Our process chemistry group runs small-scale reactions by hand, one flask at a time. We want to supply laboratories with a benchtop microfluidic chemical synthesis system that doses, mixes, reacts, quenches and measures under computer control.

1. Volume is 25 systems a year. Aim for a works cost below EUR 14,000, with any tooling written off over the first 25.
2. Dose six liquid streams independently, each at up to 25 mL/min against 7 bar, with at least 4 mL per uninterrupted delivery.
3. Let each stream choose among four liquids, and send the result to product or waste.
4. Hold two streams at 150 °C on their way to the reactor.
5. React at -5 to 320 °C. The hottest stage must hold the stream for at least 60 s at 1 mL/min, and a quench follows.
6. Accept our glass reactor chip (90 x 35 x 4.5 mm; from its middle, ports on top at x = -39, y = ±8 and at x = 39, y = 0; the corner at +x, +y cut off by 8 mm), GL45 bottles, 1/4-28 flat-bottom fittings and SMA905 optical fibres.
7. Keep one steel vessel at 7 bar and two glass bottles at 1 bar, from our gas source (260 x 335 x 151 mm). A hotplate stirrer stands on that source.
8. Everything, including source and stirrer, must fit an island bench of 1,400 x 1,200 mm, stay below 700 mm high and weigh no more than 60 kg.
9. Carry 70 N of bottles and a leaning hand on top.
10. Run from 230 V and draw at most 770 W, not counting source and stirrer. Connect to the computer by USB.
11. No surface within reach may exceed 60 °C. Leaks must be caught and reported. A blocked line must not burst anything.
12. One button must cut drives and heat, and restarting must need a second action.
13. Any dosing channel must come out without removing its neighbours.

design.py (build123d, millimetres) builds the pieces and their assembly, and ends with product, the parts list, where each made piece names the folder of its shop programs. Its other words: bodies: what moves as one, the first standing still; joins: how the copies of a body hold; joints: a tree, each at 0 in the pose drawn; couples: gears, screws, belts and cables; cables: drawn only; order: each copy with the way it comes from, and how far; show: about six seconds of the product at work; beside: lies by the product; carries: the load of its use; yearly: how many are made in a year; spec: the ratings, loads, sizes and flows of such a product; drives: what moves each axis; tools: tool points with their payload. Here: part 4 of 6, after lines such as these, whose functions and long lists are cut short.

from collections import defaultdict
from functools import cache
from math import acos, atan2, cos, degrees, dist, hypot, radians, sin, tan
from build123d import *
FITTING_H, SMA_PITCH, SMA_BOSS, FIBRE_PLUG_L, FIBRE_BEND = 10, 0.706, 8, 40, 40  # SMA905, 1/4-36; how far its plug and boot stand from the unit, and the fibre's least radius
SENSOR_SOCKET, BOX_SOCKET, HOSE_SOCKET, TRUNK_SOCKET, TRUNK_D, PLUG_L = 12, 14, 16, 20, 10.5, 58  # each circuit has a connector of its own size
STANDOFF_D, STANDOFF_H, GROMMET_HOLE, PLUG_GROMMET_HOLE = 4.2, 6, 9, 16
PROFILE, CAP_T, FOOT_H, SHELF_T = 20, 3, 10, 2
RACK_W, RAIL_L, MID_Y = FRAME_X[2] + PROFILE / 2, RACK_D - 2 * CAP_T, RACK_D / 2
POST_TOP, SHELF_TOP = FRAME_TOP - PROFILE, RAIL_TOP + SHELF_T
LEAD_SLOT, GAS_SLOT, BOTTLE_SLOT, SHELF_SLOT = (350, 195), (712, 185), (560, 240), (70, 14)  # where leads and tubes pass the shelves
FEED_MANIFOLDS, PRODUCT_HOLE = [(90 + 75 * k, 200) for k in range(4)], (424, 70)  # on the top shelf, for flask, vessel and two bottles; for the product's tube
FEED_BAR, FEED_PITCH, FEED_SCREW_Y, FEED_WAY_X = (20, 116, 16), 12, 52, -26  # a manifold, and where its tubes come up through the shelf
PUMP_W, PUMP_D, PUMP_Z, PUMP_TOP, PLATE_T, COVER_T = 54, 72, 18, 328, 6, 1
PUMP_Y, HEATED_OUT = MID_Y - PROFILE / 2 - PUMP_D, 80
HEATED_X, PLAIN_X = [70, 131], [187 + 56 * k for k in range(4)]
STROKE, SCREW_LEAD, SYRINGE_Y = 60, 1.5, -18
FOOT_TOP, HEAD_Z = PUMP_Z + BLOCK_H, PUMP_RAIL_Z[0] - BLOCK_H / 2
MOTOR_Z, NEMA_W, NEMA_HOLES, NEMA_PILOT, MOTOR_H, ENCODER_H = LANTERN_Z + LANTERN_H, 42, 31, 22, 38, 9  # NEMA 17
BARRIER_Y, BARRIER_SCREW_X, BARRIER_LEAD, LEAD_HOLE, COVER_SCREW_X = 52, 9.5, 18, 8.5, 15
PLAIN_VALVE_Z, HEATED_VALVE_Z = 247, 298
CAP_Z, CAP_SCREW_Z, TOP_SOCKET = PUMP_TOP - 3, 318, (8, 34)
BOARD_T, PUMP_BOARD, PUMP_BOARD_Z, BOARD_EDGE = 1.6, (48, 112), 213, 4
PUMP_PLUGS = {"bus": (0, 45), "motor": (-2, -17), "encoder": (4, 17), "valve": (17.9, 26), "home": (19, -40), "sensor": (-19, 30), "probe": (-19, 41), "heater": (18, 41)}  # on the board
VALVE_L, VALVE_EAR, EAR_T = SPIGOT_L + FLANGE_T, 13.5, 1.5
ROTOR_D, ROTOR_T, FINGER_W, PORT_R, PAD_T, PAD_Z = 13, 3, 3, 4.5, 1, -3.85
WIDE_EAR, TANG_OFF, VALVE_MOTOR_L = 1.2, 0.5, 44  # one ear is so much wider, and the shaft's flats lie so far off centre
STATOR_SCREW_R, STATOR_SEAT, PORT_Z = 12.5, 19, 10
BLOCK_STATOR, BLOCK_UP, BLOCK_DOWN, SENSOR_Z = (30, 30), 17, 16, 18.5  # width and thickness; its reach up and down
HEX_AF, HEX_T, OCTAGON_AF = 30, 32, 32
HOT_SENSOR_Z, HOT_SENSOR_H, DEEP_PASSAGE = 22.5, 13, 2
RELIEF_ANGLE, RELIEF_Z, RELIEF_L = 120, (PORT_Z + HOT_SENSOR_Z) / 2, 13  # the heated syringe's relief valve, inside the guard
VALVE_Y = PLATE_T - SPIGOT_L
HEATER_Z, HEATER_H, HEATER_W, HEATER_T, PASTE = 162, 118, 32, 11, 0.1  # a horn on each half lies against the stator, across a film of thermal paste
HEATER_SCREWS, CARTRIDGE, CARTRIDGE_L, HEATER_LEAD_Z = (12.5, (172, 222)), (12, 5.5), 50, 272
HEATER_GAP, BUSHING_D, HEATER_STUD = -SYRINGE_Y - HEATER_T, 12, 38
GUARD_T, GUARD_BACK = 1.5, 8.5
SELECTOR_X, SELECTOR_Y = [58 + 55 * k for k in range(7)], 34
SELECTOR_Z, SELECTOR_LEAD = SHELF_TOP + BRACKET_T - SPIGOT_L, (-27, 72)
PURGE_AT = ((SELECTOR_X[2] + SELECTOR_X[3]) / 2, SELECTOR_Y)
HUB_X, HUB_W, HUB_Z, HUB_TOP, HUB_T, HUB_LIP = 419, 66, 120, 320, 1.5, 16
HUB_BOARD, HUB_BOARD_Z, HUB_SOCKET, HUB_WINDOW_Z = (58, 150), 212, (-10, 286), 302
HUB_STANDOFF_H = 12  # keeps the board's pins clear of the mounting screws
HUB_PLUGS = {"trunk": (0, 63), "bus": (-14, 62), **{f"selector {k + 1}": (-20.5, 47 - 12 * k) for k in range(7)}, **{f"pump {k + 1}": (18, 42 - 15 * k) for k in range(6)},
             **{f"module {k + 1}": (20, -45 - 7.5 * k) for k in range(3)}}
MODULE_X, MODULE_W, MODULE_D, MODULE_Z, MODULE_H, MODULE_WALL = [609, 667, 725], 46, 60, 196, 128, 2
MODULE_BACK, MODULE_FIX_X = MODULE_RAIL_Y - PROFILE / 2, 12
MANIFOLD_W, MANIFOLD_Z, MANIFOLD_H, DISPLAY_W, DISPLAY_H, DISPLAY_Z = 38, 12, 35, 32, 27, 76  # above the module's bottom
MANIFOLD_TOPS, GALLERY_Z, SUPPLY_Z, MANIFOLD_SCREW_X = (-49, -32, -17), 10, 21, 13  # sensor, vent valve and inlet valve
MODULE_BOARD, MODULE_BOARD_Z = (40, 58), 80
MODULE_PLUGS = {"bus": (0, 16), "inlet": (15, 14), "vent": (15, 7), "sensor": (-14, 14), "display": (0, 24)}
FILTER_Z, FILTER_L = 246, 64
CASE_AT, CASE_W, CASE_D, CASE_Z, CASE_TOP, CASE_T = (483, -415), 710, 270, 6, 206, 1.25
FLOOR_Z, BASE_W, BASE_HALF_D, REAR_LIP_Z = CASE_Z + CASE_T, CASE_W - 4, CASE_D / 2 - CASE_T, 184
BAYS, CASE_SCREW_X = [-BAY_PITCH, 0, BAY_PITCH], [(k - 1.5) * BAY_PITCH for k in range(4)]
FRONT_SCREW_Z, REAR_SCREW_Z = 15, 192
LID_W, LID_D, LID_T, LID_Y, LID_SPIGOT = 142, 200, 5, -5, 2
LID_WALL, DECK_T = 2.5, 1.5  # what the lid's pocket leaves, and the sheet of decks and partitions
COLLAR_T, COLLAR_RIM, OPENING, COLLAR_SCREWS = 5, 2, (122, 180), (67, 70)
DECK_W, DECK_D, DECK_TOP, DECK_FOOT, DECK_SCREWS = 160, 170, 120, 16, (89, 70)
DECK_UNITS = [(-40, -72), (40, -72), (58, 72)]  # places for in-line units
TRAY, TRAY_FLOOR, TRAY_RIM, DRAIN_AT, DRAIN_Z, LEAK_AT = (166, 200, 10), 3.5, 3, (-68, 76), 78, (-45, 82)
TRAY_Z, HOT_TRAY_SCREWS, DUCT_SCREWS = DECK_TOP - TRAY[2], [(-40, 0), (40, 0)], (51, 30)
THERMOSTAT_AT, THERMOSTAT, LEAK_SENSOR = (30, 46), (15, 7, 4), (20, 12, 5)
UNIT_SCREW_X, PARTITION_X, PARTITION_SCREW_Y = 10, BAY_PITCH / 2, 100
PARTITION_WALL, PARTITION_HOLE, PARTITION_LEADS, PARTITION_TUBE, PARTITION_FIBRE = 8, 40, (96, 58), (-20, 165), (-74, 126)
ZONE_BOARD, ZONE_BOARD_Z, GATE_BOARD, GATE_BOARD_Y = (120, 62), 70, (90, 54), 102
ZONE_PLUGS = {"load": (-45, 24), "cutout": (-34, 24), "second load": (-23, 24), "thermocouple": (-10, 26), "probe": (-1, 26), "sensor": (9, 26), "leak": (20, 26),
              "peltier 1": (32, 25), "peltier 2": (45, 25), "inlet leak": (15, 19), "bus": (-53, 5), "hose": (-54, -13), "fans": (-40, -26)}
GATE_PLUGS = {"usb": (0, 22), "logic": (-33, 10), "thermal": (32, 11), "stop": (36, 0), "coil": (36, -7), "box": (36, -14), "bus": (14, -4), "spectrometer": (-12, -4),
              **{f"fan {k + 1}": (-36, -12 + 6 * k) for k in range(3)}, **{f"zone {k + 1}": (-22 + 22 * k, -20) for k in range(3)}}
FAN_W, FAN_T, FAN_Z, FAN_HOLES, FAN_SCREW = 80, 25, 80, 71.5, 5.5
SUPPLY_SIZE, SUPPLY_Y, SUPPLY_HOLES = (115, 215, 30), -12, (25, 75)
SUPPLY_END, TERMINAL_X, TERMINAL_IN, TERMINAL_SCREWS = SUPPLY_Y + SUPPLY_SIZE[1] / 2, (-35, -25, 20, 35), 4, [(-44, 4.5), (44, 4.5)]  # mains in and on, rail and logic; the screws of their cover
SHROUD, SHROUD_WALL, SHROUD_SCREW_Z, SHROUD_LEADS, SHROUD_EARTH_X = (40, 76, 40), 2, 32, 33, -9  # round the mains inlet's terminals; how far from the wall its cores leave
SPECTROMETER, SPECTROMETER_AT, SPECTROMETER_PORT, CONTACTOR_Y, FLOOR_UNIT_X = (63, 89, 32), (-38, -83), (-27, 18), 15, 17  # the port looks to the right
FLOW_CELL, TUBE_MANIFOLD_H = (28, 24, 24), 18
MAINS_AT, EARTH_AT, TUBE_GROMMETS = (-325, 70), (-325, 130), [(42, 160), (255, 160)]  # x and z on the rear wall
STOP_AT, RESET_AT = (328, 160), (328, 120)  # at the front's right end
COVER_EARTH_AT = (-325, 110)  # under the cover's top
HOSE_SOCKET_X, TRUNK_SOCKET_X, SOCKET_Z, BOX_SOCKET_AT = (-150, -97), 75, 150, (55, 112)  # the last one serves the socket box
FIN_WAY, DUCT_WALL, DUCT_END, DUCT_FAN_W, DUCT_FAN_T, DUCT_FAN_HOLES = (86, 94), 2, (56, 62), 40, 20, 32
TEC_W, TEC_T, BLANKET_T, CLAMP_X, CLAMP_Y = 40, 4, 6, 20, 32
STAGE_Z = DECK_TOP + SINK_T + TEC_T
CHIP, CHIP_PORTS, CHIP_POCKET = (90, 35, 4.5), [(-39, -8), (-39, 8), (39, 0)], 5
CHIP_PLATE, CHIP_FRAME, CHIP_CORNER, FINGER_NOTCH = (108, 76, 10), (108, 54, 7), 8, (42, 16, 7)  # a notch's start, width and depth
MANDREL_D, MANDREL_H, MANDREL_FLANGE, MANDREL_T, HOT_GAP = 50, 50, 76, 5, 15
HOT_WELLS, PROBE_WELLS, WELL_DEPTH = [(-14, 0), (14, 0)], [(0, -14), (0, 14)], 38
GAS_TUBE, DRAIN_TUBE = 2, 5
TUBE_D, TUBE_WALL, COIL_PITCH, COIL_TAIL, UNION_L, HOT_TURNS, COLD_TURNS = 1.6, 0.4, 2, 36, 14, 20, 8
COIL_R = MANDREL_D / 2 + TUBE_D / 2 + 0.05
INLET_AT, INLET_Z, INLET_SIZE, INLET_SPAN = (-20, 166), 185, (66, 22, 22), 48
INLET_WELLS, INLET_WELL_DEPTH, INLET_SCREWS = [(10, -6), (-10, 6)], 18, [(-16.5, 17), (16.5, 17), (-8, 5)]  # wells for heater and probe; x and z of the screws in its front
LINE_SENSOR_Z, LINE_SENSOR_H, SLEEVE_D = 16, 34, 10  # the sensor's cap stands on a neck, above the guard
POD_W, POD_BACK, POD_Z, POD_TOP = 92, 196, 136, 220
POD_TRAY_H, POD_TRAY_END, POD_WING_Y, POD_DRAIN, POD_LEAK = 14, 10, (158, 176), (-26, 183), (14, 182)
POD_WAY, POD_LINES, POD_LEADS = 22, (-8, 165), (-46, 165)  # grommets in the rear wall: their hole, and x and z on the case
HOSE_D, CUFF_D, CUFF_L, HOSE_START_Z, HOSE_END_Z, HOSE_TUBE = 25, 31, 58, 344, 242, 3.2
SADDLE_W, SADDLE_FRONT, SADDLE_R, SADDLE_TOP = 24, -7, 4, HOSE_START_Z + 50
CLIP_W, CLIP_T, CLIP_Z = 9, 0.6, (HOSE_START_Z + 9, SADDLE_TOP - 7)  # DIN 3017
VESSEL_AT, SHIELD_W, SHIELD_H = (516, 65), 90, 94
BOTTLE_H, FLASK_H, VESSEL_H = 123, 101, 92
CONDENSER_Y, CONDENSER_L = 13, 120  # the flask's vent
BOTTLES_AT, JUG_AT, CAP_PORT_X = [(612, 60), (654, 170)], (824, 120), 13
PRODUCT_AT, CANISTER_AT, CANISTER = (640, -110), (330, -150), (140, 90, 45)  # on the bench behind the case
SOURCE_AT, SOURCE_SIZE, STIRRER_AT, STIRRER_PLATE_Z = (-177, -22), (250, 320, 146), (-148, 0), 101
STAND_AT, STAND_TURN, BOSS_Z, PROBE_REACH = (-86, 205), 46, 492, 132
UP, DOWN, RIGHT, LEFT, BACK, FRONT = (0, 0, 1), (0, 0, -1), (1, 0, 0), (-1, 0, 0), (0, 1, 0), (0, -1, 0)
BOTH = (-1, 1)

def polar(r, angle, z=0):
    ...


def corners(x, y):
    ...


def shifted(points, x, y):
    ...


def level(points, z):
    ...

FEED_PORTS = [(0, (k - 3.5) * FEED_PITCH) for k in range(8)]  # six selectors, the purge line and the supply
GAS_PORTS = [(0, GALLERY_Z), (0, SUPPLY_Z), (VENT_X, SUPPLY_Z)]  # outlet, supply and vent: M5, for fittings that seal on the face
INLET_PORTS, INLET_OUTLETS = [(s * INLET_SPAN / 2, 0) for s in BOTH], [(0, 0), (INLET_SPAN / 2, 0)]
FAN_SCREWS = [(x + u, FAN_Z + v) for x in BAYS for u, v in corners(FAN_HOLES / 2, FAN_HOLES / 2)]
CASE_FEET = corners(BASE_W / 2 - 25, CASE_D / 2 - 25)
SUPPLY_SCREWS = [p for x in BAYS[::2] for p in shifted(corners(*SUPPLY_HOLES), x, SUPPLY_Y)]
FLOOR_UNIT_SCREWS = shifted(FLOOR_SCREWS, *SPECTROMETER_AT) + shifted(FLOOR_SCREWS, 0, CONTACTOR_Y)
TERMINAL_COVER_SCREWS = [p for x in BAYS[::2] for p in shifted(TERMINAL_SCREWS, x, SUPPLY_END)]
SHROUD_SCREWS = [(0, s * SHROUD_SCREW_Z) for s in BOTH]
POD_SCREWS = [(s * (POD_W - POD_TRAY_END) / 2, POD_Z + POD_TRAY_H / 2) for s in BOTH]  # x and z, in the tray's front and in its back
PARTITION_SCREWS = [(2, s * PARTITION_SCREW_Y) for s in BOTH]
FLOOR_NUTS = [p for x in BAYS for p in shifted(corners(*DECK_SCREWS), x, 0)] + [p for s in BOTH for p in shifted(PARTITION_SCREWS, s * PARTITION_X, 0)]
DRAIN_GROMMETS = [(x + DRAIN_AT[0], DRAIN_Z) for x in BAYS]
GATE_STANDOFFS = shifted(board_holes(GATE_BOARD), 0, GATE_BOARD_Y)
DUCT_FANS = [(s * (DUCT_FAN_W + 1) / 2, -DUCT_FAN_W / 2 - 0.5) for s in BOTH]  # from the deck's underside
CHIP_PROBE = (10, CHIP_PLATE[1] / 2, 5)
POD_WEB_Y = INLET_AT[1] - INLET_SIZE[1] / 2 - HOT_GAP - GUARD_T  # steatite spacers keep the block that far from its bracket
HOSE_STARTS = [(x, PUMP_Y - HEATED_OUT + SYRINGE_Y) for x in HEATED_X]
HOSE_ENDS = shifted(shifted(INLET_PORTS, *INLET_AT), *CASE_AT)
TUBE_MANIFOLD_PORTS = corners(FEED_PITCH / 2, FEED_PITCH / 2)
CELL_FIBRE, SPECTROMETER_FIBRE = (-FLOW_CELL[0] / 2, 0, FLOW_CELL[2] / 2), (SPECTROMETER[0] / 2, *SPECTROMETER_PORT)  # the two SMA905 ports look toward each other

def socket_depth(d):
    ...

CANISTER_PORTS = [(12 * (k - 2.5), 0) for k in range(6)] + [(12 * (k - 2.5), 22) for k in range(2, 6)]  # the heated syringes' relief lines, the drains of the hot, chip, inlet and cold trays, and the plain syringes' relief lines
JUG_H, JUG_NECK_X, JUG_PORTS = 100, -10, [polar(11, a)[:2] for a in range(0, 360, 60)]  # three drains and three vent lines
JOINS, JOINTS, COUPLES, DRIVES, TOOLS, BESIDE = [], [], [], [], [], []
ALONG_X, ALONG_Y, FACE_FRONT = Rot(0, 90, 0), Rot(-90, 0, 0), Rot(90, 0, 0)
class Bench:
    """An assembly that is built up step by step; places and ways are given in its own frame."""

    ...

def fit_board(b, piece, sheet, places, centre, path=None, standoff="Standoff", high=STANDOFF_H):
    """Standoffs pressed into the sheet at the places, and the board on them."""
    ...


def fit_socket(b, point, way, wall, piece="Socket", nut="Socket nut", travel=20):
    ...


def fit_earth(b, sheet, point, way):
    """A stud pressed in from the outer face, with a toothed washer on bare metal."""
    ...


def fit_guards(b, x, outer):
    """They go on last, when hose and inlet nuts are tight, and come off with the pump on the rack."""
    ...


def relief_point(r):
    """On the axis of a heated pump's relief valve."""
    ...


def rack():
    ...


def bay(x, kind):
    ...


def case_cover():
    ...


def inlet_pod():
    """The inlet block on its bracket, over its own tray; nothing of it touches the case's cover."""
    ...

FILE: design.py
FIBRE_PORTS = [(tuple(Vector(BAYS[2] + DECK_UNITS[0][0], DECK_UNITS[0][1], DECK_TOP) + CELL_FIBRE), LEFT), (tuple(Vector(*SPECTROMETER_AT, FLOOR_Z) + SPECTROMETER_FIBRE), RIGHT)]

def case():
    b, wall = Bench(Pos(*CASE_AT)), BASE_HALF_D - CASE_T
    base = b.put("Case base", Pos(0, 0, CASE_Z))
    b.screws("Clinch nut M4", [(x, -wall, FRONT_SCREW_Z) for x in CASE_SCREW_X], BACK, 10, join=(base, "press"))
    b.screws("Clinch nut M4", [(x, wall, REAR_SCREW_Z) for x in CASE_SCREW_X], FRONT, 10, join=(base, "press"))
    b.screws("Clinch nut M3", level(FLOOR_NUTS, CASE_Z), DOWN, 10, join=(base, "press"))
    fit_earth(b, base, (EARTH_AT[0], BASE_HALF_D, EARTH_AT[1]), FRONT)
    b.several("Case foot", [Pos(*p, CASE_Z) for p in CASE_FEET], DOWN, 10, join=(base, "glue"))
    fit_board(b, "Gateway board", base, level(GATE_STANDOFFS, CASE_Z), Pos(0, GATE_BOARD_Y, CASE_Z), path=[[0, -4, 0], [0, 0, 90]])  # its USB socket enters the rear wall
    b.screws("Fan", [(x, wall, FAN_Z) for x in BAYS], FRONT, 40)
    b.screws("Fan screw", [(x, BASE_HALF_D, z) for x, z in FAN_SCREWS], BACK, 20)
    b.screws("Mains inlet", [(MAINS_AT[0], BASE_HALF_D, MAINS_AT[1])], BACK, 55, join=(base, "snap"))
    b.screws("Inlet shroud", [(MAINS_AT[0], wall, MAINS_AT[1])], FRONT, 30)
    b.screws("Tapping screw", [(x, BASE_HALF_D, z) for x, z in shifted(SHROUD_SCREWS, *MAINS_AT)], BACK, 15)
    for piece, places in (("Grommet", TUBE_GROMMETS + DRAIN_GROMMETS), ("Inlet grommet", (POD_LINES, POD_LEADS))):
        b.screws(piece, [(x, BASE_HALF_D, z) for x, z in places], BACK, 15, join=(base, "snap"))
    b.fit("inlet pod", inlet_pod(), BACK, 20)
    b.screws("Button M4x8", [(x, wall, z) for x, z in shifted(POD_SCREWS, INLET_AT[0], 0)], FRONT, 15)
    b.several("Power supply", [Pos(x, SUPPLY_Y, FLOOR_Z) for x in BAYS[::2]], UP, 200)
    b.screws("Button M4x6", level(SUPPLY_SCREWS, CASE_Z), DOWN, 15)
    b.several("Terminal cover", [Pos(x, SUPPLY_END, FLOOR_Z) for x in BAYS[::2]], UP, 200)
    b.screws("Tapping screw", level(TERMINAL_COVER_SCREWS, CASE_Z), DOWN, 15)
    b.put("Spectrometer", Pos(*SPECTROMETER_AT, FLOOR_Z), UP, 200)
    b.put("Contactor", Pos(0, CONTACTOR_Y, FLOOR_Z), UP, 200)
    b.screws("Button M3x6", level(FLOOR_UNIT_SCREWS, CASE_Z), DOWN, 15)
    for x, kind in zip(BAYS, ("hot", "chip", "cold")):
        b.fit(kind + " bay", bay(x, kind), UP, 200)
        b.screws("Button M3x6", level(shifted(corners(*DECK_SCREWS), x, 0), FLOOR_Z + DECK_T), UP, 200)
    for s, side in zip(BOTH, ("left", "right")):
        panel = Bench(b.at * Pos(s * PARTITION_X, 0, 0))
        sheet = panel.put("Partition", Pos(0, 0, FLOOR_Z))
        panel.screws("Ceramic bush", [(-PARTITION_WALL, *PARTITION_TUBE)], LEFT, 10, join=(sheet, "glue"))  # for the hot capillary; high-temperature cement
        panel.screws("Wide grommet", [(-PARTITION_WALL, *PARTITION_LEADS)], LEFT, 10, join=(sheet, "snap"))
        if side == "right":
            panel.screws("Lead grommet", [(-PARTITION_WALL, *PARTITION_FIBRE)], LEFT, 10, join=(sheet, "snap"))
        b.fit(side + " partition", panel, UP, 200)
    b.screws("Button M3x6", level([p for s in BOTH for p in shifted(PARTITION_SCREWS, s * PARTITION_X, 0)], FLOOR_Z + DECK_T), UP, 200)
    for point, way in FIBRE_PORTS:
        b.screws("Fibre plug", [point], way, 15)
    sockets = [("Hose", x, SOCKET_Z) for x in HOSE_SOCKET_X] + [("Trunk", TRUNK_SOCKET_X, SOCKET_Z), ("Box", *BOX_SOCKET_AT)]
    for kind, x, z in sockets:
        fit_socket(b, (x, BASE_HALF_D, z), BACK, CASE_T, kind + " socket", kind + " socket nut")
    b.fit("case cover", case_cover(), UP, 210)
    b.screws("Button M4x8", [(x, -CASE_D / 2, FRONT_SCREW_Z) for x in CASE_SCREW_X], FRONT, 15)
    b.screws("Button M4x8", [(x, CASE_D / 2, REAR_SCREW_Z) for x in CASE_SCREW_X], BACK, 15)
    for kind, x, z in sockets:
        b.screws(kind + " plug", [(x, BASE_HALF_D, z)], BACK, 20)
    for n, x in enumerate(BAYS, 1):
        b.put("Lid", Pos(x, LID_Y, CASE_TOP + COLLAR_T), UP, 40, f"lid {n}")
        JOINTS.append({"name": f"lid {n}", "type": "slide", "on": "frame", "moves": f"lid {n}", "at": b.point((x, LID_Y, CASE_TOP + COLLAR_T)), "axis": UP, "range": [0, 60], "loose": True})
    return b


def fit_capped(b, piece, at, cap, cap_at, on):
    body = b.put(piece, Pos(at), UP, 150, join=(on, "rests"))
    b.put(cap, Pos(at) * Pos(cap_at), UP, 40)
    return body


PROBE_AT = tuple((Pos(*STAND_AT) * Rot(0, 0, STAND_TURN) * Pos(-PROBE_REACH, -9)).position)[:2]
CORD_X, CORD_Y, CORD_Z = (-240, -170), 440, 24  # the plugs of pressure source and stirrer
SOCKET_BOX, SOCKET_RECESS = (140, 60, 48), 17  # the box that takes them, which the stop button switches
BOX_AT = (sum(CORD_X) / 2, CORD_Y - SOCKET_RECESS + SOCKET_BOX[1] / 2)


def bench_equipment():
    b, top = Bench(), SOURCE_SIZE[2]
    source = b.step([b.copy(piece, Pos(*SOURCE_AT)) for piece in ("Pressure source", "Source front", "Source bezel")])
    stirrer = b.put("Stirrer", Pos(*STIRRER_AT, top), UP, 30, join=(source[0], "rests"))
    flask = (PROBE_AT[0] + CAP_PORT_X, PROBE_AT[1], top + STIRRER_PLATE_Z)
    fit_capped(b, "Flask", flask, "Flask cap", (0, 0, FLASK_H), stirrer)
    b.put("Condenser", Pos(flask) * Pos(0, CONDENSER_Y, FLASK_H + 4), UP, 15)  # keeps the flask at the room's pressure, and returns its vapour
    rod = b.put("Stand rod", Pos(*STAND_AT, top + 78), UP, 150)
    # Thumb screws shut the two bought clamps; they are left out
    arm = Bench(Pos(*STAND_AT, BOSS_Z) * Rot(0, 0, STAND_TURN))
    boss = arm.put("Boss head", Pos(), UP, 110, join=(rod, "clamp"))
    bar = arm.put("Stand arm", Pos(16 - PROBE_REACH, -9, 0) * ALONG_X, RIGHT, 140, join=(boss, "clamp"))
    holder = arm.put("Probe holder", Pos(-PROBE_REACH, -9, 0), LEFT, 30, join=(bar, "clamp"))
    arm.put("Stirrer probe", Pos(-PROBE_REACH, -9, 11), UP, 260, join=(holder, "clamp"))
    b.steps += arm.steps
    BESIDE.append(source[0])
    return b


def system():
    b = rack()
    b.fit("reactor case", case(), FRONT, 100)
    for k, (start, end) in enumerate(zip(HOSE_STARTS, HOSE_ENDS)):
        line = Bench()
        hose = line.put(("Left hose", "Right hose")[k], Pos(*start) * Rot(0, 0, degrees(atan2(end[1] - start[1], end[0] - start[0]))))  # a hose bends; it is drawn stiff
        line.put("Tail sleeve", Pos(*end, HOSE_END_Z), DOWN, 45)
        for z in CLIP_Z:  # the clips go slack over the saddle, heads to the free side; the cuff is lowered through them, and they are tightened after the nuts
            clip = b.put("Hose clip", Pos(*start, z) * Rot(0, 180 * (1 - k), 0), join=(hose, "clamp"))
            b.steps[-1] |= {"path": [[0, 0, SADDLE_TOP + CLIP_W - z], [0, -60, 0]]}
            JOINS.append([clip, f"Hose saddle-{k + 1}", "clamp"])
        b.fit(f"hose {k + 1}", line, UP, 400)
        JOINS.extend([hose, f"Hose fitting-{n}", "crimp"] for n in (k + 1, k + 3))  # each nut shuts a lock ring on its ferrule, after the hose is in
    for x, outer in zip(HEATED_X, BOTH):
        fit_guards(b, x, outer)
    pod = (CASE_AT[0] + INLET_AT[0], CASE_AT[1])
    b.put("Inlet guard", Pos(*pod, POD_Z), BACK, 60)
    b.screws("Button M3x6", [(pod[0] + x, pod[1] + POD_BACK + GUARD_T, z) for x, z in POD_SCREWS], BACK, 15)
    fit_capped(b, "Pressure vessel", (*VESSEL_AT, SHELF_TOP), "Vessel lid", (0, 0, VESSEL_H), "Top shelf-1")
    b.put("Vessel shield", Pos(*VESSEL_AT, SHELF_TOP), UP, 150, join=("Top shelf-1", "rests"))
    for at in BOTTLES_AT:
        fit_capped(b, "Bottle", (*at, SHELF_TOP), "Bottle cap", (0, 0, BOTTLE_H), "Top shelf-1")
    fit_capped(b, "Jug", (*JUG_AT, SHELF_TOP), "Jug cap", (JUG_NECK_X, 0, JUG_H), "Top shelf-1")
    BESIDE.extend([b.put("Bottle", Pos(*PRODUCT_AT), UP, 30), b.put("Spill canister", Pos(*CANISTER_AT), UP, 30)])
    b.put("Bottle cap", Pos(*PRODUCT_AT, BOTTLE_H), UP, 40)  # its second port stays open, as a vent
    b.fit("bench equipment", bench_equipment(), LEFT, 100)
    box = b.put("Socket box", Pos(*BOX_AT), UP, 60)
    BESIDE.append(box)
    b.screws("Mains plug", [(x, CORD_Y, CORD_Z) for x in CORD_X], FRONT, 40, join=(box, "press"))  # sprung contacts grip the pins
    return b


STEPS = system().steps

# ---------------------------------------------------------------- cables and tubes
# Mains 230 V 3.4 A: inlet with its fuse and switch, double-insulated cores to both supplies; earth to both, and to the studs of base and cover.
#   Every mains terminal lies behind a screwed shroud or cover; the inlet's take flag receptacles.
# Drives, 24 V 13.5 A at most: left supply, contactor, M20 connectors of 20 A, a trunk of 2 x 2.5 mm2 and a pair, a Mega-Fit plug (23 A, AWG14) on the valve board; from there RS-485
#   and a fuse for each branch: 2 A for a plain pump (1.3 A), 4 A for a heated one (3 A), 1 A for the gas modules (0.6 A); the selectors take 1.8 A.
# Thermal, 24 V 14 A at most: right supply, contactor, 2.5 mm2 to a Mega-Fit plug on the gateway board; from there RS-485 and a fuse for each zone: 10 A hot (7.3 A), 8 A chip (5.3 A), 3 A cold (1.4 A).
#   Two cores of 1.3 mm2 (AWG16) and a pair lead to each zone board, between JST VH plugs of 10 A.
# Logic, 24 V 0.6 A: left supply, gateway board with a 2 A fuse; it feeds the case's fans and the coils of contactor and socket box. Each supply limits itself at 14.6 A.
# The stop button drops the contactor, which cuts both rails above; it then stays out until the reset button bridges its holding contact.
#   The socket box's coil lies parallel to the contactor's, so that pressure source and stirrer go off and on with it.
#   Without power the inlet valves shut and the vent valves open, so that vessel and bottles blow down into the jug.
# 5 V 0.5 A: made on each board for its controller and sensors, and on the gateway board for the spectrometer.
# Gateway board: USB to RS-485, with the driver enabled by the bridge chip itself; it biases and ends the bus, whose far end is ended on the valve board.
#   A TVS array right behind the USB socket guards both data lines. The spectrometer's 5 V plug is of another series than the stop circuit's.
# Pump board: a microstepping driver (256 to a step, 2.4 nL) for the plunger motor, a bridge for the valve motor, a switch for the syringe heater;
#   inputs for the encoder, the home switch, the valve's angle, the pressure sensor and the thermistor. Its leads are long enough to draw the cover off.
# Valve board: a bridge, which limits itself at 0.4 A, and an angle input for each of the seven selector motors.
#   All thirteen valve motors have one pin-out: ground, angle, 5 V and the two poles.
# Module board: a PWM switch for each of the two proportional valves, an input for the sensor, I2C for the display.
# Zone board: behind the cut-out or the sink's thermostat, two fused switches for heaters and two filtered bridges, so that the thermoelectric modules cool and heat;
#   a fused switch for a hose or the lamp; the sink's fans; inputs for a thermocouple, two thermistors, the line sensor and two leak sensors.
#   The cut-out's plug has three ways; the heaters' have two, and the same pin-out.
# Connectors: M20 for the trunk, M16 for the hoses, M14 for the socket box, M12 for the plain pumps' sensors; none fits another's socket. Each of the four sensors has a signal pin of its own,
#   so that a swapped lead reads as no sensor and trips its pump.
# Only the earth lead and the buttons' leads reach the case's cover, and they are long enough to lift it off.
# Pressure source and stirrer have cords of their own, which end in the socket box. Cables with more than three cores are drawn as one or two leads
# No axis has a brake: the lead screws lock themselves (3.8 degrees of lead), and the valves stay by their friction.
# Every syringe has a sensor on its own side of the valve: the controller stops it at 10 bar; at 12 bar a comparator cuts the heater, and lets the plunger only draw back.
#   Every syringe also has a relief valve of 13 bar, piped to the spill canister; the glass bears 14.
# The first gas module gives the steel vessel 7 bar, the others give the glass bottles 1 bar.
# Each pump draws from flask, vessel, first bottle or the solvent in the second. Pumps 1 and 2 feed the chip, 3 and 4 the hot coil's inlet, 5 and 6 quench behind it.
# The feed lines are not heated: what the pumps draw is liquid at room temperature.
# Tubes end at the ports of the purge valve and the in-line units without their nuts

CABLES, LEAD, HOT_LEAD, TUBE, CAPILLARY, EARTH = [], "black rubber", "white silicone", "clear", "stainless steel", "#9acd32 plastic"
MAINS, RAIL, FURNACE_LEAD = ("brown plastic", EARTH, "blue plastic"), ("red plastic", "black plastic"), "glass-fibre braid"  # nickel cores, good for 450 C
ZONE_CORE_D = 2.4  # AWG16 over its insulation
PLUG_H = BOARD_T + STANDOFF_H + 6  # top of a plug above the sheet that carries its board
HUB_PLUG_Y = PUMP_Y + PUMP_D - PLUG_H + STANDOFF_H - HUB_STANDOFF_H
MANIFOLD_NUT_Z, FEED_NUT_Z = DECK_TOP + TUBE_MANIFOLD_H + FITTING_H, SHELF_TOP + FEED_BAR[2] + FITTING_H
CHIP_NUT_Z = STAGE_Z + CHIP_PLATE[2] + CHIP_FRAME[2] + FITTING_H


def route(at, d, finish, *points, radius=None):
    """A cable by its corners, which are rounded to that radius, or to a little over three diameters."""
    p = [(at * Pos(q)).position for q in points]
    ways = [(b - a).normalized() for a, b in zip(p, p[1:])]
    stations = [(p[0], ways[0])]
    for corner, a, b in zip(p[1:], ways, ways[1:]):
        back = (radius or 3.1 * d) * tan(radians(a.get_angle(b)) / 2)
        stations += [(corner - a * back, a), (corner + b * back, b)]
    stations.append((p[-1], ways[-1]))
    kept = [s for s, after in zip(stations, stations[1:]) if (after[0] - s[0]).dot(s[1]) > 0.5 or s is stations[0]] + stations[-1:]
    CABLES.append({"d": d, "finish": finish, "through": [["frame", [round(v, 2) for v in q], [round(v, 4) for v in way]] for q, way in kept]})


def cores(at, d, finishes, *points):
    """Leads side by side."""
    for k, finish in enumerate(finishes):
        off = 0.7 * d * (k - (len(finishes) - 1) / 2)
        route(Pos(off, off, off) * at, d, finish, *points)


def pair(at, d, finish, *points):
    cores(at, d, (finish, finish), *points)


def to_hub(plug, lane, row):
    """The last corners of a lead that comes in by the hub's window, in one of its lanes."""
    (x, z), y = HUB_PLUGS[plug], HUB_PLUG_Y - 13 - 3 * row
    return [(HUB_X + lane[0], y, HUB_WINDOW_Z + lane[1]), (HUB_X + x, y, HUB_BOARD_Z + z), (HUB_X + x, HUB_PLUG_Y, HUB_BOARD_Z + z)]


def to_canister(k):
    """The last corners of a tube that ends in one of the spill canister's ports."""
    port = shifted(CANISTER_PORTS, *CANISTER_AT)[k]
    return [(*port, CANISTER[2] + 20), (*port, CANISTER[2] - 10)]


def pump_leads(n, x, heated):
    at, over_motor = Pos(x, PUMP_Y - HEATED_OUT * heated, 0), MOTOR_Z + MOTOR_H + ENCODER_H + 4.5

    def loop(name, lane, top=300):
        """A service loop in its lane beside the valve motor, and down to the board."""
        u, z = PUMP_PLUGS[name][0], PUMP_BOARD_Z + PUMP_PLUGS[name][1] - 3 * (name == "valve")  # the valve motor's poles are its plug's two lowest pins
        return [(lane, 35, over_motor), (lane, 35, top), (lane, 51, top), *[(lane, 51, z + 14)] * (abs(u - lane) > 1), (u, 51, z), (u, PUMP_D - PLUG_H, z)]

    def down(lane, z):
        return [(lane, 20, z), (lane, 20, over_motor)]

    top = MOTOR_Z + MOTOR_H
    route(at, 2, LEAD, (-5, 51, top), (-5, 51, top + 7.5), (-23.5, 35, top + 7.5), *loop("motor", -23.5)[1:3], (-23.5, 51, PUMP_BOARD_Z + PUMP_PLUGS["motor"][1]), *loop("motor", -23.5)[-2:])
    route(at, 2, LEAD, (6, 45, top + 4), (16.5, 45, top + 4), (16.5, 35, top + 16), *loop("encoder", 16.5)[1:])
    route(at, 2, LEAD, (6.3, BARRIER_Y, HEAD_Z - 8), (BARRIER_LEAD, BARRIER_Y, HEAD_Z - 8), (BARRIER_LEAD, BARRIER_Y, 157), (23.5, BARRIER_Y, 166), (23.5, 35, 180), *loop("home", 23.5, 250)[1:])
    route(at, 2, LEAD, (*TOP_SOCKET, PUMP_TOP - 12), *([(-20, 20, PUMP_TOP - 16)] if heated else [(*TOP_SOCKET, 290), (-20, 20, 280)]), (-20, 20, over_motor), *loop("sensor", -20))
    lane, inlet = (n * 4.4 - 7, -4), (x + HEX_AF / 2 + 10, at.position.Y + SYRINGE_Y, HEATED_VALVE_Z)
    bus, behind = (x + PUMP_PLUGS["bus"][0], at.position.Y + PUMP_D + 3, PUMP_BOARD_Z + PUMP_PLUGS["bus"][1]), MID_Y + 24 + 4.5 * (6 - n)
    route(Pos(), 4, LEAD, bus, (bus[0], behind, bus[2]), (bus[0], behind, HUB_WINDOW_Z + lane[1]), (HUB_X + lane[0], behind, HUB_WINDOW_Z + lane[1]), *to_hub(f"pump {n}", lane, n - 1))
    feed = [(SELECTOR_X[n - 1], SELECTOR_Y, z) for z in (SELECTOR_Z - STATOR_SEAT - 10, 408)]
    if heated:
        pair(at, 1.4, LEAD, (10, 44, HEATED_VALVE_Z), (20, 44, HEATED_VALVE_Z), *down(20, HEATED_VALVE_Z), *loop("valve", 20, 285))
        for s, name, lane in ((1, "heater", 13), (-1, "probe", -13.5)):
            u, y, top = s * CARTRIDGE[0], SYRINGE_Y + s * CARTRIDGE[1], HEATER_Z + HEATER_H
            way = [(u, y, top + 4.5), (u, -HEATER_GAP / 2, top + 4.5)] if s > 0 else [(u, y, top + 5), (u - 5.8, y + 1, top + 4), (u - 5.8, -HEATER_GAP / 2, top - 6)]  # round the other half's horn
            pair(at, 1.1, HOT_LEAD, (u, y, top), *way, (2 * s, -HEATER_GAP / 2, HEATER_LEAD_Z), (2 * s, 20, HEATER_LEAD_Z), *down(lane, 260), *loop(name, lane, 305))
        y, z, side = VALVE_Y - HOT_SENSOR_Z, HEATED_VALVE_Z + HEX_AF / 2 + HOT_SENSOR_H - 3, -HEX_AF / 2 - 2.4
        route(at, 1.6, HOT_LEAD, (-3, y, z), (side, y, z), (side, -HEATER_GAP / 2, 290), (side, -HEATER_GAP / 2, HEATER_LEAD_Z - 3), (0, -HEATER_GAP / 2, HEATER_LEAD_Z - 3), (0, 20, HEATER_LEAD_Z - 3),
              *down(-17, 252), *loop("sensor", -17))
        route(Pos(), TUBE_D, TUBE, *feed, (inlet[0] + 5.5, 12, 345), (inlet[0] + 5.5, inlet[1], 318), (inlet[0] + 5.5, *inlet[1:]), inlet)
        outlet, bend = [tuple(at.position + relief_point(HEX_AF / 2 + RELIEF_L + along)) for along in (0, 2.5)]
        behind, spill = at.position.Y + PUMP_D + 8, to_canister(n - 1)
        route(Pos(), TUBE_D, TUBE, outlet, bend, (*bend[:2], PUMP_TOP + 5), (bend[0], behind, PUMP_TOP + 5), (bend[0], behind, 8), (spill[0][0] - 20, -70, 8), (spill[0][0], -95, spill[0][2]), *spill)
        return
    top, side = PLAIN_VALVE_Z + BLOCK_UP, 1 if n == 3 else -1
    pair(at, 1.4, LEAD, (10, 44, PLAIN_VALVE_Z), (20, 44, PLAIN_VALVE_Z), (20, 35, PLAIN_VALVE_Z + 10), *loop("valve", 20)[1:])
    route(at, 3, "#3a3a44 plastic", (*TOP_SOCKET, PUMP_TOP + 58), (*TOP_SOCKET, 399), (TOP_SOCKET[0] + 16 * side, 8, 399), (TOP_SOCKET[0] + 17 * side, -8, 350), (0, VALVE_Y - SENSOR_Z, 312), (0, VALVE_Y - SENSOR_Z, top + 30))
    y = PUMP_Y + SYRINGE_Y
    route(Pos(), TUBE_D, TUBE, *feed, (x - PORT_R, y, 340), (x - PORT_R, y, top + 32))
    relief, spill = PUMP_Y + VALVE_Y - BLOCK_STATOR[1] - RELIEF_L, to_canister(n + 3)
    route(Pos(), TUBE_D, TUBE, (x, relief, PLAIN_VALVE_Z), (x, relief - 6, PLAIN_VALVE_Z), (x, relief - 6, 85), (*spill[0][:2], 85), spill[1])
    k, (gx, gz) = n - 4.5, TUBE_GROMMETS[0]
    u, z = 0.75 * k * (1 if abs(k) < 1 else -0.7), 0.9 * (1 if k > 0 else -1)
    port = shifted(TUBE_MANIFOLD_PORTS, *shifted(DECK_UNITS, *CASE_AT)[0 if k > 0 else 2])[{3: 1, 4: 3, 5: 2, 6: 3}[n]]
    route(Pos(), TUBE_D, TUBE, (x + PORT_R, y, top + 32), (x + PORT_R, y, 303), (x + PORT_R, y + 11 - 1.2 * k, 310), (391 + 2 * k, y + 11 - 1.2 * k, 310), (391 + 2 * k, y + 11 - 1.2 * k, gz + z),
          (CASE_AT[0] + gx + u, -200, gz + z), (CASE_AT[0] + gx + u, CASE_AT[1] + 100, gz + z), *([(CASE_AT[0] + u, CASE_AT[1] + 30, 178), (*port, 178)] if k > 0 else [(*port, gz + z)]), (*port, MANIFOLD_NUT_Z))


DRAINS = level(shifted(JUG_PORTS, JUG_AT[0] + JUG_NECK_X, JUG_AT[1]), SHELF_TOP + JUG_H + 3)


def to_feed(k, port, low):
    """The last corners of a tube that comes up through the top shelf and enters a feed manifold from above."""
    (x, y), end = FEED_MANIFOLDS[k], shifted(FEED_PORTS, *FEED_MANIFOLDS[k])[port]
    way = (x + FEED_WAY_X, y + 1.7 * (port - 3))
    return [(*way, low), (*way, FEED_NUT_Z + 6), (*end, FEED_NUT_Z + 6), (*end, FEED_NUT_Z)]


def from_feed(k):
    """The first corners of a manifold's supply tube."""
    port = shifted(FEED_PORTS, *FEED_MANIFOLDS[k])[-1]
    return [(*port, FEED_NUT_Z), (*port, FEED_NUT_Z + 6), (port[0], port[1] + 22, FEED_NUT_Z + 6)]


def selector_leads(n, x):
    u, y, top, lane = x + SELECTOR_LEAD[0], SELECTOR_LEAD[1], SELECTOR_Z + VALVE_L + VALVE_MOTOR_L, (n * 3 - 27, 4)
    drop, run = LEAD_SLOT[0] + 9 * (n - 4), LEAD_SLOT[1] + 1.2 * (n - 4)
    route(Pos(), 2.5, "#3a3a44 plastic", (x, SELECTOR_Y, top), (x, SELECTOR_Y, top + 11), (u, y, top + 11), (u, y, 447), (u, 150 + 3 * n, 447), (drop, run, 447), (drop, run, 400),
          (LEAD_SLOT[0] + 5 * (n - 4), run + 18, HUB_WINDOW_Z + 8), (HUB_X + lane[0], run + 18, HUB_WINDOW_Z + lane[1]), *to_hub(f"selector {n}", lane, n - 1))
    z, out = SELECTOR_Z - PORT_Z, (OCTAGON_AF / 2 + 10) * cos(radians(45))
    for k, (s, t) in enumerate(((1, 1), (-1, 1), (-1, -1), (1, -1))):
        start, low = [(x + s * r, SELECTOR_Y + t * r, z) for r in (out, out + 4)], 430 + 2.5 * k
        if n < len(SELECTOR_X):
            route(Pos(), TUBE_D, TUBE, *start, (*start[1][:2], low), (start[1][0], 82 + 2.5 * n, low), *to_feed(k, n - 1, low))
        elif k == 0:
            route(Pos(), TUBE_D, TUBE, *start, (430, 130, 440), (520, 130, 440), *up_to(DRAINS[0], 28))
        elif k == 1:
            port = (PRODUCT_AT[0] - CAP_PORT_X, PRODUCT_AT[1])
            route(Pos(), TUBE_D, TUBE, *start, (start[1][0], PRODUCT_HOLE[1], 438), (*PRODUCT_HOLE, 438), (*PRODUCT_HOLE, 400), (440, 60, 370), (440, 60, 180), (440, -30, 150), (*port, 150), (*port, BOTTLE_H - 14))


def into_cap(end, dip=False):
    """The last corners of a tube that enters a cap on the top shelf from above; a dip tube runs on to the bottom."""
    return [(end[0], end[1] + 48, SHELF_TOP + 20), (end[0], end[1] + 48, end[2] + 6), (*end[:2], end[2] + 6), (*end[:2], SHELF_TOP + 6 if dip else end[2] - 14)]


def up_to(end, lane):
    """The same for a tube that rises through the top shelf."""
    x, y = BOTTLE_SLOT[0] + lane, BOTTLE_SLOT[1]
    return [(x, y, 440), (x, y, SHELF_TOP + 12), *into_cap(end)]

def gas_lines():
    filter_x, back = RACK_W - PROFILE - 12, SOURCE_AT[1] + SOURCE_SIZE[1] + 10
    route(Pos(), 4, TUBE, (-90, back, 60), (-90, back + 30, 60), (860, back + 30, 60), (filter_x, MID_Y + 40, 60), (filter_x, MID_Y + 25, 204), (filter_x, MID_Y, 204), (filter_x, MID_Y, FILTER_Z - FILTER_L / 2))
    caps = [(VESSEL_AT[0] - CAP_PORT_X, VESSEL_AT[1], SHELF_TOP + VESSEL_H + 13), *[(x - CAP_PORT_X, y, SHELF_TOP + BOTTLE_H + 5) for x, y in BOTTLES_AT]]
    for k, (x, cap) in enumerate(zip(MODULE_X, caps)):
        outlet, supply, vent = [(x + u, MODULE_BACK + 9, MODULE_Z + MANIFOLD_Z + z) for u, z in GAS_PORTS]
        route(Pos(), GAS_TUBE, TUBE, (filter_x, MID_Y, FILTER_Z + FILTER_L / 2), (filter_x, MID_Y, 286), (filter_x - 30, MID_Y + 2.5 * k, 286), (x, MID_Y + 2.5 * k, 262), (x, MID_Y + 2.5 * k, supply[2]), supply)
        lane = GAS_SLOT[0] + (-27, -24, -21)[k]
        loop = [(lane + polar(17, a)[0], GAS_SLOT[1] + 12 - a / 45, 364 + polar(17, a)[1]) for a in range(-90, 391, 30)] + [(lane, GAS_SLOT[1], 398)]  # spare length
        route(Pos(), GAS_TUBE, "#8a8c88 plastic", outlet, (x, GAS_SLOT[1], outlet[2]), *([(lane - 22, GAS_SLOT[1] + 14, 344), *loop] if k == 0 else [(lane, GAS_SLOT[1], 320)]), (lane, GAS_SLOT[1], 440), *up_to(cap, 5 * k - 28))
        lane = GAS_SLOT[0] + 20 + 3 * k
        route(Pos(), GAS_TUBE, TUBE, vent, (vent[0], GAS_SLOT[1] + 3, vent[2]), (lane, GAS_SLOT[1], 320), (lane, GAS_SLOT[1], 440), *up_to(DRAINS[3 + k], 15 + 4 * k))
        z, lane, behind = MODULE_Z + MODULE_BOARD_Z + MODULE_PLUGS["bus"][1], (5 * k + 8, 4), MID_Y + 52 + 5 * k
        route(Pos(), 4, LEAD, (x, MODULE_BACK, z), (x, behind, z), (x - 40, behind, z - 9), (440 - 4 * k, behind, z - 9), (HUB_X + lane[0], behind - 14, HUB_WINDOW_Z + lane[1]), *to_hub(f"module {k + 1}", lane, 6 + k))
        at = Pos(x, MODULE_BACK, MODULE_Z)
        for name, y in zip(("sensor", "vent", "inlet"), (MANIFOLD_TOPS[0], MANIFOLD_TOPS[1], MANIFOLD_TOPS[2] - 4)):
            u, z = MODULE_PLUGS[name][0], MODULE_BOARD_Z + MODULE_PLUGS[name][1]
            pair(at, 1, LEAD, (0, y, MANIFOLD_Z + MANIFOLD_H + 30), (0, y, z), (u, y, z), (u, -PLUG_H, z))
        if k:
            u, z = MODULE_PLUGS["display"][0], MODULE_BOARD_Z + MODULE_PLUGS["display"][1]
            route(at, 2, LEAD, (12, 4 - MODULE_D, DISPLAY_Z + 8), (12, -42, DISPLAY_Z + 8), (u, -34, z), (u, -PLUG_H, z))
    ends = [(*VESSEL_AT, SHELF_TOP + VESSEL_H + 22), *[(x + CAP_PORT_X, y, SHELF_TOP + BOTTLE_H + 4) for x, y in BOTTLES_AT]]
    for k, end in enumerate(ends, 1):
        start, y = from_feed(k), 282 - 3 * k
        route(Pos(), TUBE_D, TUBE, *start, (start[0][0] + 20, y, SHELF_TOP + 2), (490, y, SHELF_TOP + 2), *into_cap(end, dip=True))
    port, z = (PROBE_AT[0] + 2 * CAP_PORT_X, PROBE_AT[1]), BOSS_Z - 12  # the flask's tube follows probe and stand arm
    route(Pos(), TUBE_D, TUBE, *from_feed(0), (-25, 240, z + 6), (STAND_AT[0] + 10, STAND_AT[1] - 10, z), (PROBE_AT[0] + 5, PROBE_AT[1] - 4, z),
          (PROBE_AT[0] + 5, PROBE_AT[1] - 4, 400), (*port, 370), (*port, SOURCE_SIZE[2] + STIRRER_PLATE_Z + 8))
    (x, y), port = PURGE_AT, SHELF_TOP - 12
    route(Pos(), TUBE_D, TUBE, (x - 2, y, port), (x - 2, y, 442), (x - 2, 70, 442), *to_feed(1, 6, 442))
    route(Pos(), TUBE_D, TUBE, (x + 2, y, port), (x + 2, y, 443), (x + 2, 100, 443), (520, 110, 443), *up_to(DRAINS[1], 10))


def case_wiring():
    at, wall, (hole_y, hole_z) = Pos(*CASE_AT), BASE_HALF_D, PARTITION_LEADS
    left, middle, right = BAYS
    strip, strip_z, gate_z = SUPPLY_END - TERMINAL_IN, FLOOR_Z + 16, CASE_Z + PLUG_H
    mains_in, mains_on, rail, logic = TERMINAL_X

    def gate(name, z, along=0):
        u, v = GATE_PLUGS[name]
        return [(u + along, GATE_BOARD_Y + v, gate_z), (u + along, GATE_BOARD_Y + v, z)]

    def zone(x, name):
        u, v = ZONE_PLUGS[name]
        return (x - DECK_W / 2 - 10, -u, ZONE_BOARD_Z + v)

    def over_deck(x, name, *start, finish=HOT_LEAD):
        end = zone(x, name)
        pair(at, 1.3, finish, *start, (end[0], end[1], start[-1][2]), (*end[:2], end[2] + 6))

    inlet = (MAINS_AT[0], wall - 24, MAINS_AT[1])
    stud, out, earth = (inlet[0], wall - 8, EARTH_AT[1]), wall - CASE_T - SHROUD_LEADS, inlet[0] + SHROUD_EARTH_X
    cores(at, 2, MAINS, inlet, (inlet[0], out, inlet[2]), (left - 60, out, inlet[2]), (left + mains_in, strip, inlet[2]), (left + mains_in, strip, strip_z))
    route(at, 2.5, EARTH, (earth, inlet[1], inlet[2] + 16), (earth, out, inlet[2] + 16), (earth, out, stud[2] - 4), (stud[0], stud[1], stud[2] - 4))
    route(at, 2.5, EARTH, (stud[0], stud[1], stud[2] + 3), (stud[0], -40, stud[2] + 3), (stud[0], -40, CASE_TOP - 8), (COVER_EARTH_AT[0], COVER_EARTH_AT[1] - 2, CASE_TOP - 8))  # long enough to lift the cover
    cores(at, 2, MAINS, (left + mains_on, strip, strip_z), (left + mains_on, strip, hole_z + 11), (right + mains_in, strip, hole_z + 11), (right + mains_in, strip, strip_z))
    for s, x in zip(BOTH, (left, right)):
        cores(at, 3, RAIL, (x + rail, strip, strip_z), (x + rail, strip, hole_z), (s * 50, strip, hole_z), (s * 50, CONTACTOR_Y + 15, hole_z), (s * 22.5, CONTACTOR_Y + 15, hole_z))
    cores(at, 1.6, RAIL, *gate("logic", 36), (-60, hole_y, 36), (-90, hole_y, hole_z - 10), (left + logic, strip, hole_z - 10), (left + logic, strip, strip_z))
    u, y = GATE_PLUGS["thermal"][0], GATE_BOARD_Y + GATE_PLUGS["thermal"][1]  # this plug lies flat, under the fan
    cores(at, 3.5, RAIL, (u, y, gate_z), (GATE_BOARD[0] / 2 + 22, y, gate_z), (GATE_BOARD[0] / 2 + 22, 72, 36), (15, 62, 50), (15, CONTACTOR_Y + 29, 50))
    pair(at, 1.3, LEAD, *gate("coil", 40, -2), (5, CONTACTOR_Y + 45, 40), (5, CONTACTOR_Y + 29, 40))
    u, z = BOX_SOCKET_AT
    pair(at, 1.3, LEAD, *gate("box", 44), (u, 98, 44), (u, 98, z), (u, wall - socket_depth(BOX_SOCKET), z))
    y = SPECTROMETER_AT[1] + SPECTROMETER[1] / 2
    route(at, 3, LEAD, *gate("spectrometer", 45), (-34, 60, 45), (-34, y + 24, 25), (-34, y, 25))
    socket = (TRUNK_SOCKET_X, wall - socket_depth(TRUNK_SOCKET), SOCKET_Z)
    cores(at, 3.5, RAIL, (-10, CONTACTOR_Y + 29, 57), (-10, 62, 57), (socket[0], 72, 57), (socket[0], 102, 80), (socket[0], 102, SOCKET_Z), socket)
    route(at, 2, LEAD, *gate("bus", 48), (socket[0] - 7, 104, 48), (socket[0] - 7, 104, SOCKET_Z), (socket[0] - 3, *socket[1:]))
    for k, ((x, z), deep) in enumerate(((STOP_AT, 40), (RESET_AT, 20))):  # long enough to lift the cover
        pair(at, 1.3, LEAD, *gate("stop", hole_z - 9 + 3 * k, 4 * k - 2), (x, 100, hole_z - 9 + 3 * k), (x, 8 * k - 70, 20 + 4 * k), (x, 8 * k - 70, z), (x, deep - CASE_D / 2, z))
    for k, x in enumerate(BAYS):
        end, fan = zone(x, "bus"), (x + (FAN_W / 2 if k == 0 else -FAN_W / 2), wall - 12, hole_z)
        out = -1 if k else 1
        start = gate(f"fan {k + 1}", hole_z - 4 + 3 * k)
        pair(at, 1.1, LEAD, *start, (fan[0] + out * 14, hole_y + 6, start[1][2]), (fan[0] + out * 14, *fan[1:]), fan)
        u, v = GATE_PLUGS[f"zone {k + 1}"]
        cores(at, ZONE_CORE_D, (*RAIL, LEAD), (u, GATE_BOARD_Y + v, gate_z), (u, GATE_BOARD_Y + v, 38), (u, hole_y - 8, hole_z + 5), (end[0], hole_y - 8, hole_z + 5), (end[0], 74, end[2]), (end[0], end[1] + 7, end[2]))
        over_deck(x, "leak", (x + LEAK_AT[0], LEAK_AT[1], TRAY_Z + TRAY_FLOOR + LEAK_SENSOR[2]), (x + LEAK_AT[0], LEAK_AT[1], DECK_TOP + 6), (x - 74, 68, DECK_TOP + 6))
        u = CASE_AT[0] + DRAIN_GROMMETS[k][0]
        route(Pos(), DRAIN_TUBE, TUBE, *[(u, CASE_AT[1] + y, z) for y, z in ((DRAIN_AT[1], TRAY_Z - 11), (DRAIN_AT[1], DRAIN_Z), (wall + 30, DRAIN_Z))], *to_canister((2, 3, 5)[k]))
    for x in BAYS[1:]:
        over_deck(x, "cutout", (x + THERMOSTAT_AT[0] - THERMOSTAT[0] / 2, THERMOSTAT_AT[1], STAGE_Z - 1.5), (x - 70, THERMOSTAT_AT[1], STAGE_Z - 1.5))
        for k, (u, _) in enumerate(DUCT_FANS):
            end, y, z = zone(x, "fans"), DECK_D / 2 + 4, 95 + 3 * k
            pair(at, 1.1, LEAD, (x + u, DUCT_END[1] + DUCT_FAN_T, z), (x + u, y, z), (end[0] - 9, y, z), (end[0] - 9, 66, end[2]), (end[0], end[1] + 6, end[2]))
    for x, u in zip(BAYS, HOSE_SOCKET_X):
        end = zone(x, "hose")
        route(at, 3, LEAD, (u, wall - socket_depth(HOSE_SOCKET), SOCKET_Z), (u, 102, SOCKET_Z), (end[0] - 5, 102, 128), (end[0] - 5, 78, 122), (end[0] - 5, 78, end[2]), (end[0], end[1] + 7, end[2]))
    top = DECK_TOP + HOT_GAP + MANDREL_H
    for k, (name, (u, v)) in enumerate(zip(("load", "second load", "thermocouple", "cutout"), HOT_WELLS + PROBE_WELLS)):
        lane = left + (u or v / 7)
        over_deck(left, name, (left + u, v, top), (left + u, v, top + 6.5), (lane, 64 + 3 * k, top + 6.5), (left - 70, 64 + 3 * k, top + 6.5), finish=FURNACE_LEAD)
    for x, name, u, v in ((middle, "peltier 1", -TEC_W, 3.9), (middle, "peltier 2", -TEC_W, -3.9), (right, "peltier 1", -TEC_W / 2, 3.9)):
        over_deck(x, name, (x + u, v, STAGE_Z - 2), (x - 68, v, STAGE_Z - 2))
    over_deck(middle, "thermocouple", (CHIP_PROBE[0], CHIP_PROBE[1] + 3, STAGE_Z + CHIP_PROBE[2]), (CHIP_PROBE[0], 56, STAGE_Z + CHIP_PROBE[2]), (-70, 56, STAGE_Z + CHIP_PROBE[2]))
    over_deck(right, "thermocouple", (right, PROBE_WELLS[0][1], STAGE_Z + MANDREL_H), (right, PROBE_WELLS[0][1], STAGE_Z + MANDREL_H + 8))
    over_deck(right, "hose", (right + DECK_UNITS[0][0], DECK_UNITS[0][1], DECK_TOP + 50), (right + DECK_UNITS[0][0], DECK_UNITS[0][1], DECK_TOP + 58))
    (px, py), (gx, gz) = INLET_AT, POD_LEADS

    def from_pod(name, k, *start):
        u, z = gx + 3 * (k % 2) - 1.5, gz + 3 * k - 4.5
        over_deck(middle, name, *start, (u, POD_WEB_Y + 6, z), (u, 100, z), (-74, 75, z))

    for k, (name, (u, v)) in enumerate(zip(("load", "probe"), shifted(INLET_WELLS, px, py)), 1):
        from_pod(name, k, (u, v, INLET_Z), (u, v, INLET_Z - 12))
    cap = INLET_Z + INLET_SIZE[2] + LINE_SENSOR_Z
    from_pod("sensor", 3, (px, py - 9, cap), (px, py - 9, cap - 5), (px, py - 20, cap - 12), (px, py - 20, gz + 9))
    u, v, z = px + POD_LEAK[0], POD_LEAK[1], POD_Z + TRAY_FLOOR + LEAK_SENSOR[2]
    from_pod("inlet leak", 0, (u, v, z), (u, v, z + 9), (gx, v, z + 12))
    end, (u, v) = zone(middle, "second load"), CHIP_PORTS[0]  # the trace of the two lines is fed at their chip end
    route(at, 2, HOT_LEAD, (u - 3.6, v, CHIP_NUT_Z), (u - 3.6, v, 178), (*end[:2], 178), (*end[:2], end[2] + 6))
    cell, spectrometer = [Vector(point) + Vector(way) * FIBRE_PLUG_L for point, way in FIBRE_PORTS]
    route(at, 3, "#2a5db0 plastic", cell, cell - (31, 0, 0), spectrometer + (31, 0, 0), spectrometer, radius=FIBRE_BEND)


def case_tubes():
    at, (left, _, right), (hole_y, hole_z) = Pos(*CASE_AT), BAYS, PARTITION_TUBE
    unit_z, (mx, my), (vx, vy), (jx, jy) = DECK_TOP + 12, *DECK_UNITS
    hot_z, cold_z = DECK_TOP + HOT_GAP + MANDREL_T + TUBE_D, STAGE_Z + MANDREL_T + TUBE_D

    union = COIL_TAIL - 5 + UNION_L

    def tube(*points, finish=TUBE):
        route(at, TUBE_D, finish, *points)

    def nut(manifold, k):
        """Up out of one of its ports."""
        return [(*shifted(TUBE_MANIFOLD_PORTS, *manifold)[k], MANIFOLD_NUT_Z + up) for up in (0, 8)]

    # Unbroken capillaries with a self-limiting trace of 5 W each, in a sleeve; they hang lowest over the inlet's tray, so that a weep drips there
    for s, port, chip, z in zip(BOTH, shifted(INLET_OUTLETS, *INLET_AT), CHIP_PORTS, (184, 178)):
        route(at, 5, HOT_LEAD, (*port, INLET_Z - FITTING_H), (*port, POD_LINES[1] - 14), (POD_LINES[0] + 3 * s, 126, POD_LINES[1] + 3), (*chip, z), (*chip, CHIP_NUT_Z))
    chip = nut((jx, jy), 0)[0]
    tube((*CHIP_PORTS[2], CHIP_NUT_Z), (*CHIP_PORTS[2], CHIP_NUT_Z + 8), (*chip[:2], CHIP_NUT_Z + 8), chip)
    tube(*nut((jx, jy), 2), (jx + 18, jy - 22, MANIFOLD_NUT_Z + 8), (jx + 18, vy, unit_z), (vx + 13, vy, unit_z))
    tube((vx - 13, vy, unit_z), (vx - 28, vy, unit_z), (-20, -45, hole_z + 2), (-95, hole_y - 1.5, hole_z), (-135, hole_y - 1.5, hole_z), (left + 60, -70, hot_z), (left + COIL_R, -70, hot_z),
         (left + COIL_R, -union, hot_z), finish=CAPILLARY)
    z = hot_z + HOT_TURNS * COIL_PITCH
    tube((left + COIL_R, union, z), (left + COIL_R, 66, z), (-145, 66, z - 6), (-145, hole_y + 1.5, hole_z), (-80, hole_y + 1.5, hole_z), *nut((mx, my), 1)[::-1], finish=CAPILLARY)
    tube(*nut((mx, my), 0), (mx + 6, my - 28, MANIFOLD_NUT_Z + 8), (80, my - 28, hole_z), (85, hole_y - 1.5, hole_z), (130, hole_y - 1.5, hole_z), (right - 40, -union - 6, cold_z + 6),
         (right + COIL_R, -union - 6, cold_z), (right + COIL_R, -union, cold_z), finish=CAPILLARY)
    z = cold_z + COLD_TURNS * COIL_PITCH
    tube((right + COIL_R, union, z), (right + COIL_R, union + 8, z), (right + mx - 22, union + 8, z), (right + mx - 22, my - 24, z), (right + mx, my - 24, unit_z), (right + mx, my - 12, unit_z))
    tube((right + mx + 14, my, unit_z), (right + vx - 13, vy, unit_z))
    (gx, gz), y = TUBE_GROMMETS[1], SELECTOR_Y - CASE_AT[1]
    x = SELECTOR_X[-1] - CASE_AT[0]
    tube((right + vx + 13, vy, unit_z), (right + vx + 26, vy, unit_z), (right + vx + 26, 70, gz), (gx, 90, gz), (gx, 170, gz), (x + 5, y, gz), (x + 5, y, 380), (x, y, 405), (x, y, SELECTOR_Z - STATOR_SEAT - 10))
    relief = [(vx, vy - 10, unit_z), (vx, vy - 22, unit_z), (76, vy - 22, hole_z), (82, hole_y + 1.5, hole_z), (135, hole_y + 1.5, hole_z), (150, 70, gz + 2), (gx, 80, gz + 2), (gx, 170, gz + 2)]
    route(Pos(), TUBE_D, "#3a3a44 plastic", *[(CASE_AT[0] + u, CASE_AT[1] + v, w) for u, v, w in relief], (490, 100, gz), (490, 100, 330), (575, 170, 398),
          (GAS_SLOT[0] - 17, GAS_SLOT[1], 412), (GAS_SLOT[0] - 17, GAS_SLOT[1], 440), *up_to(DRAINS[2], 2))
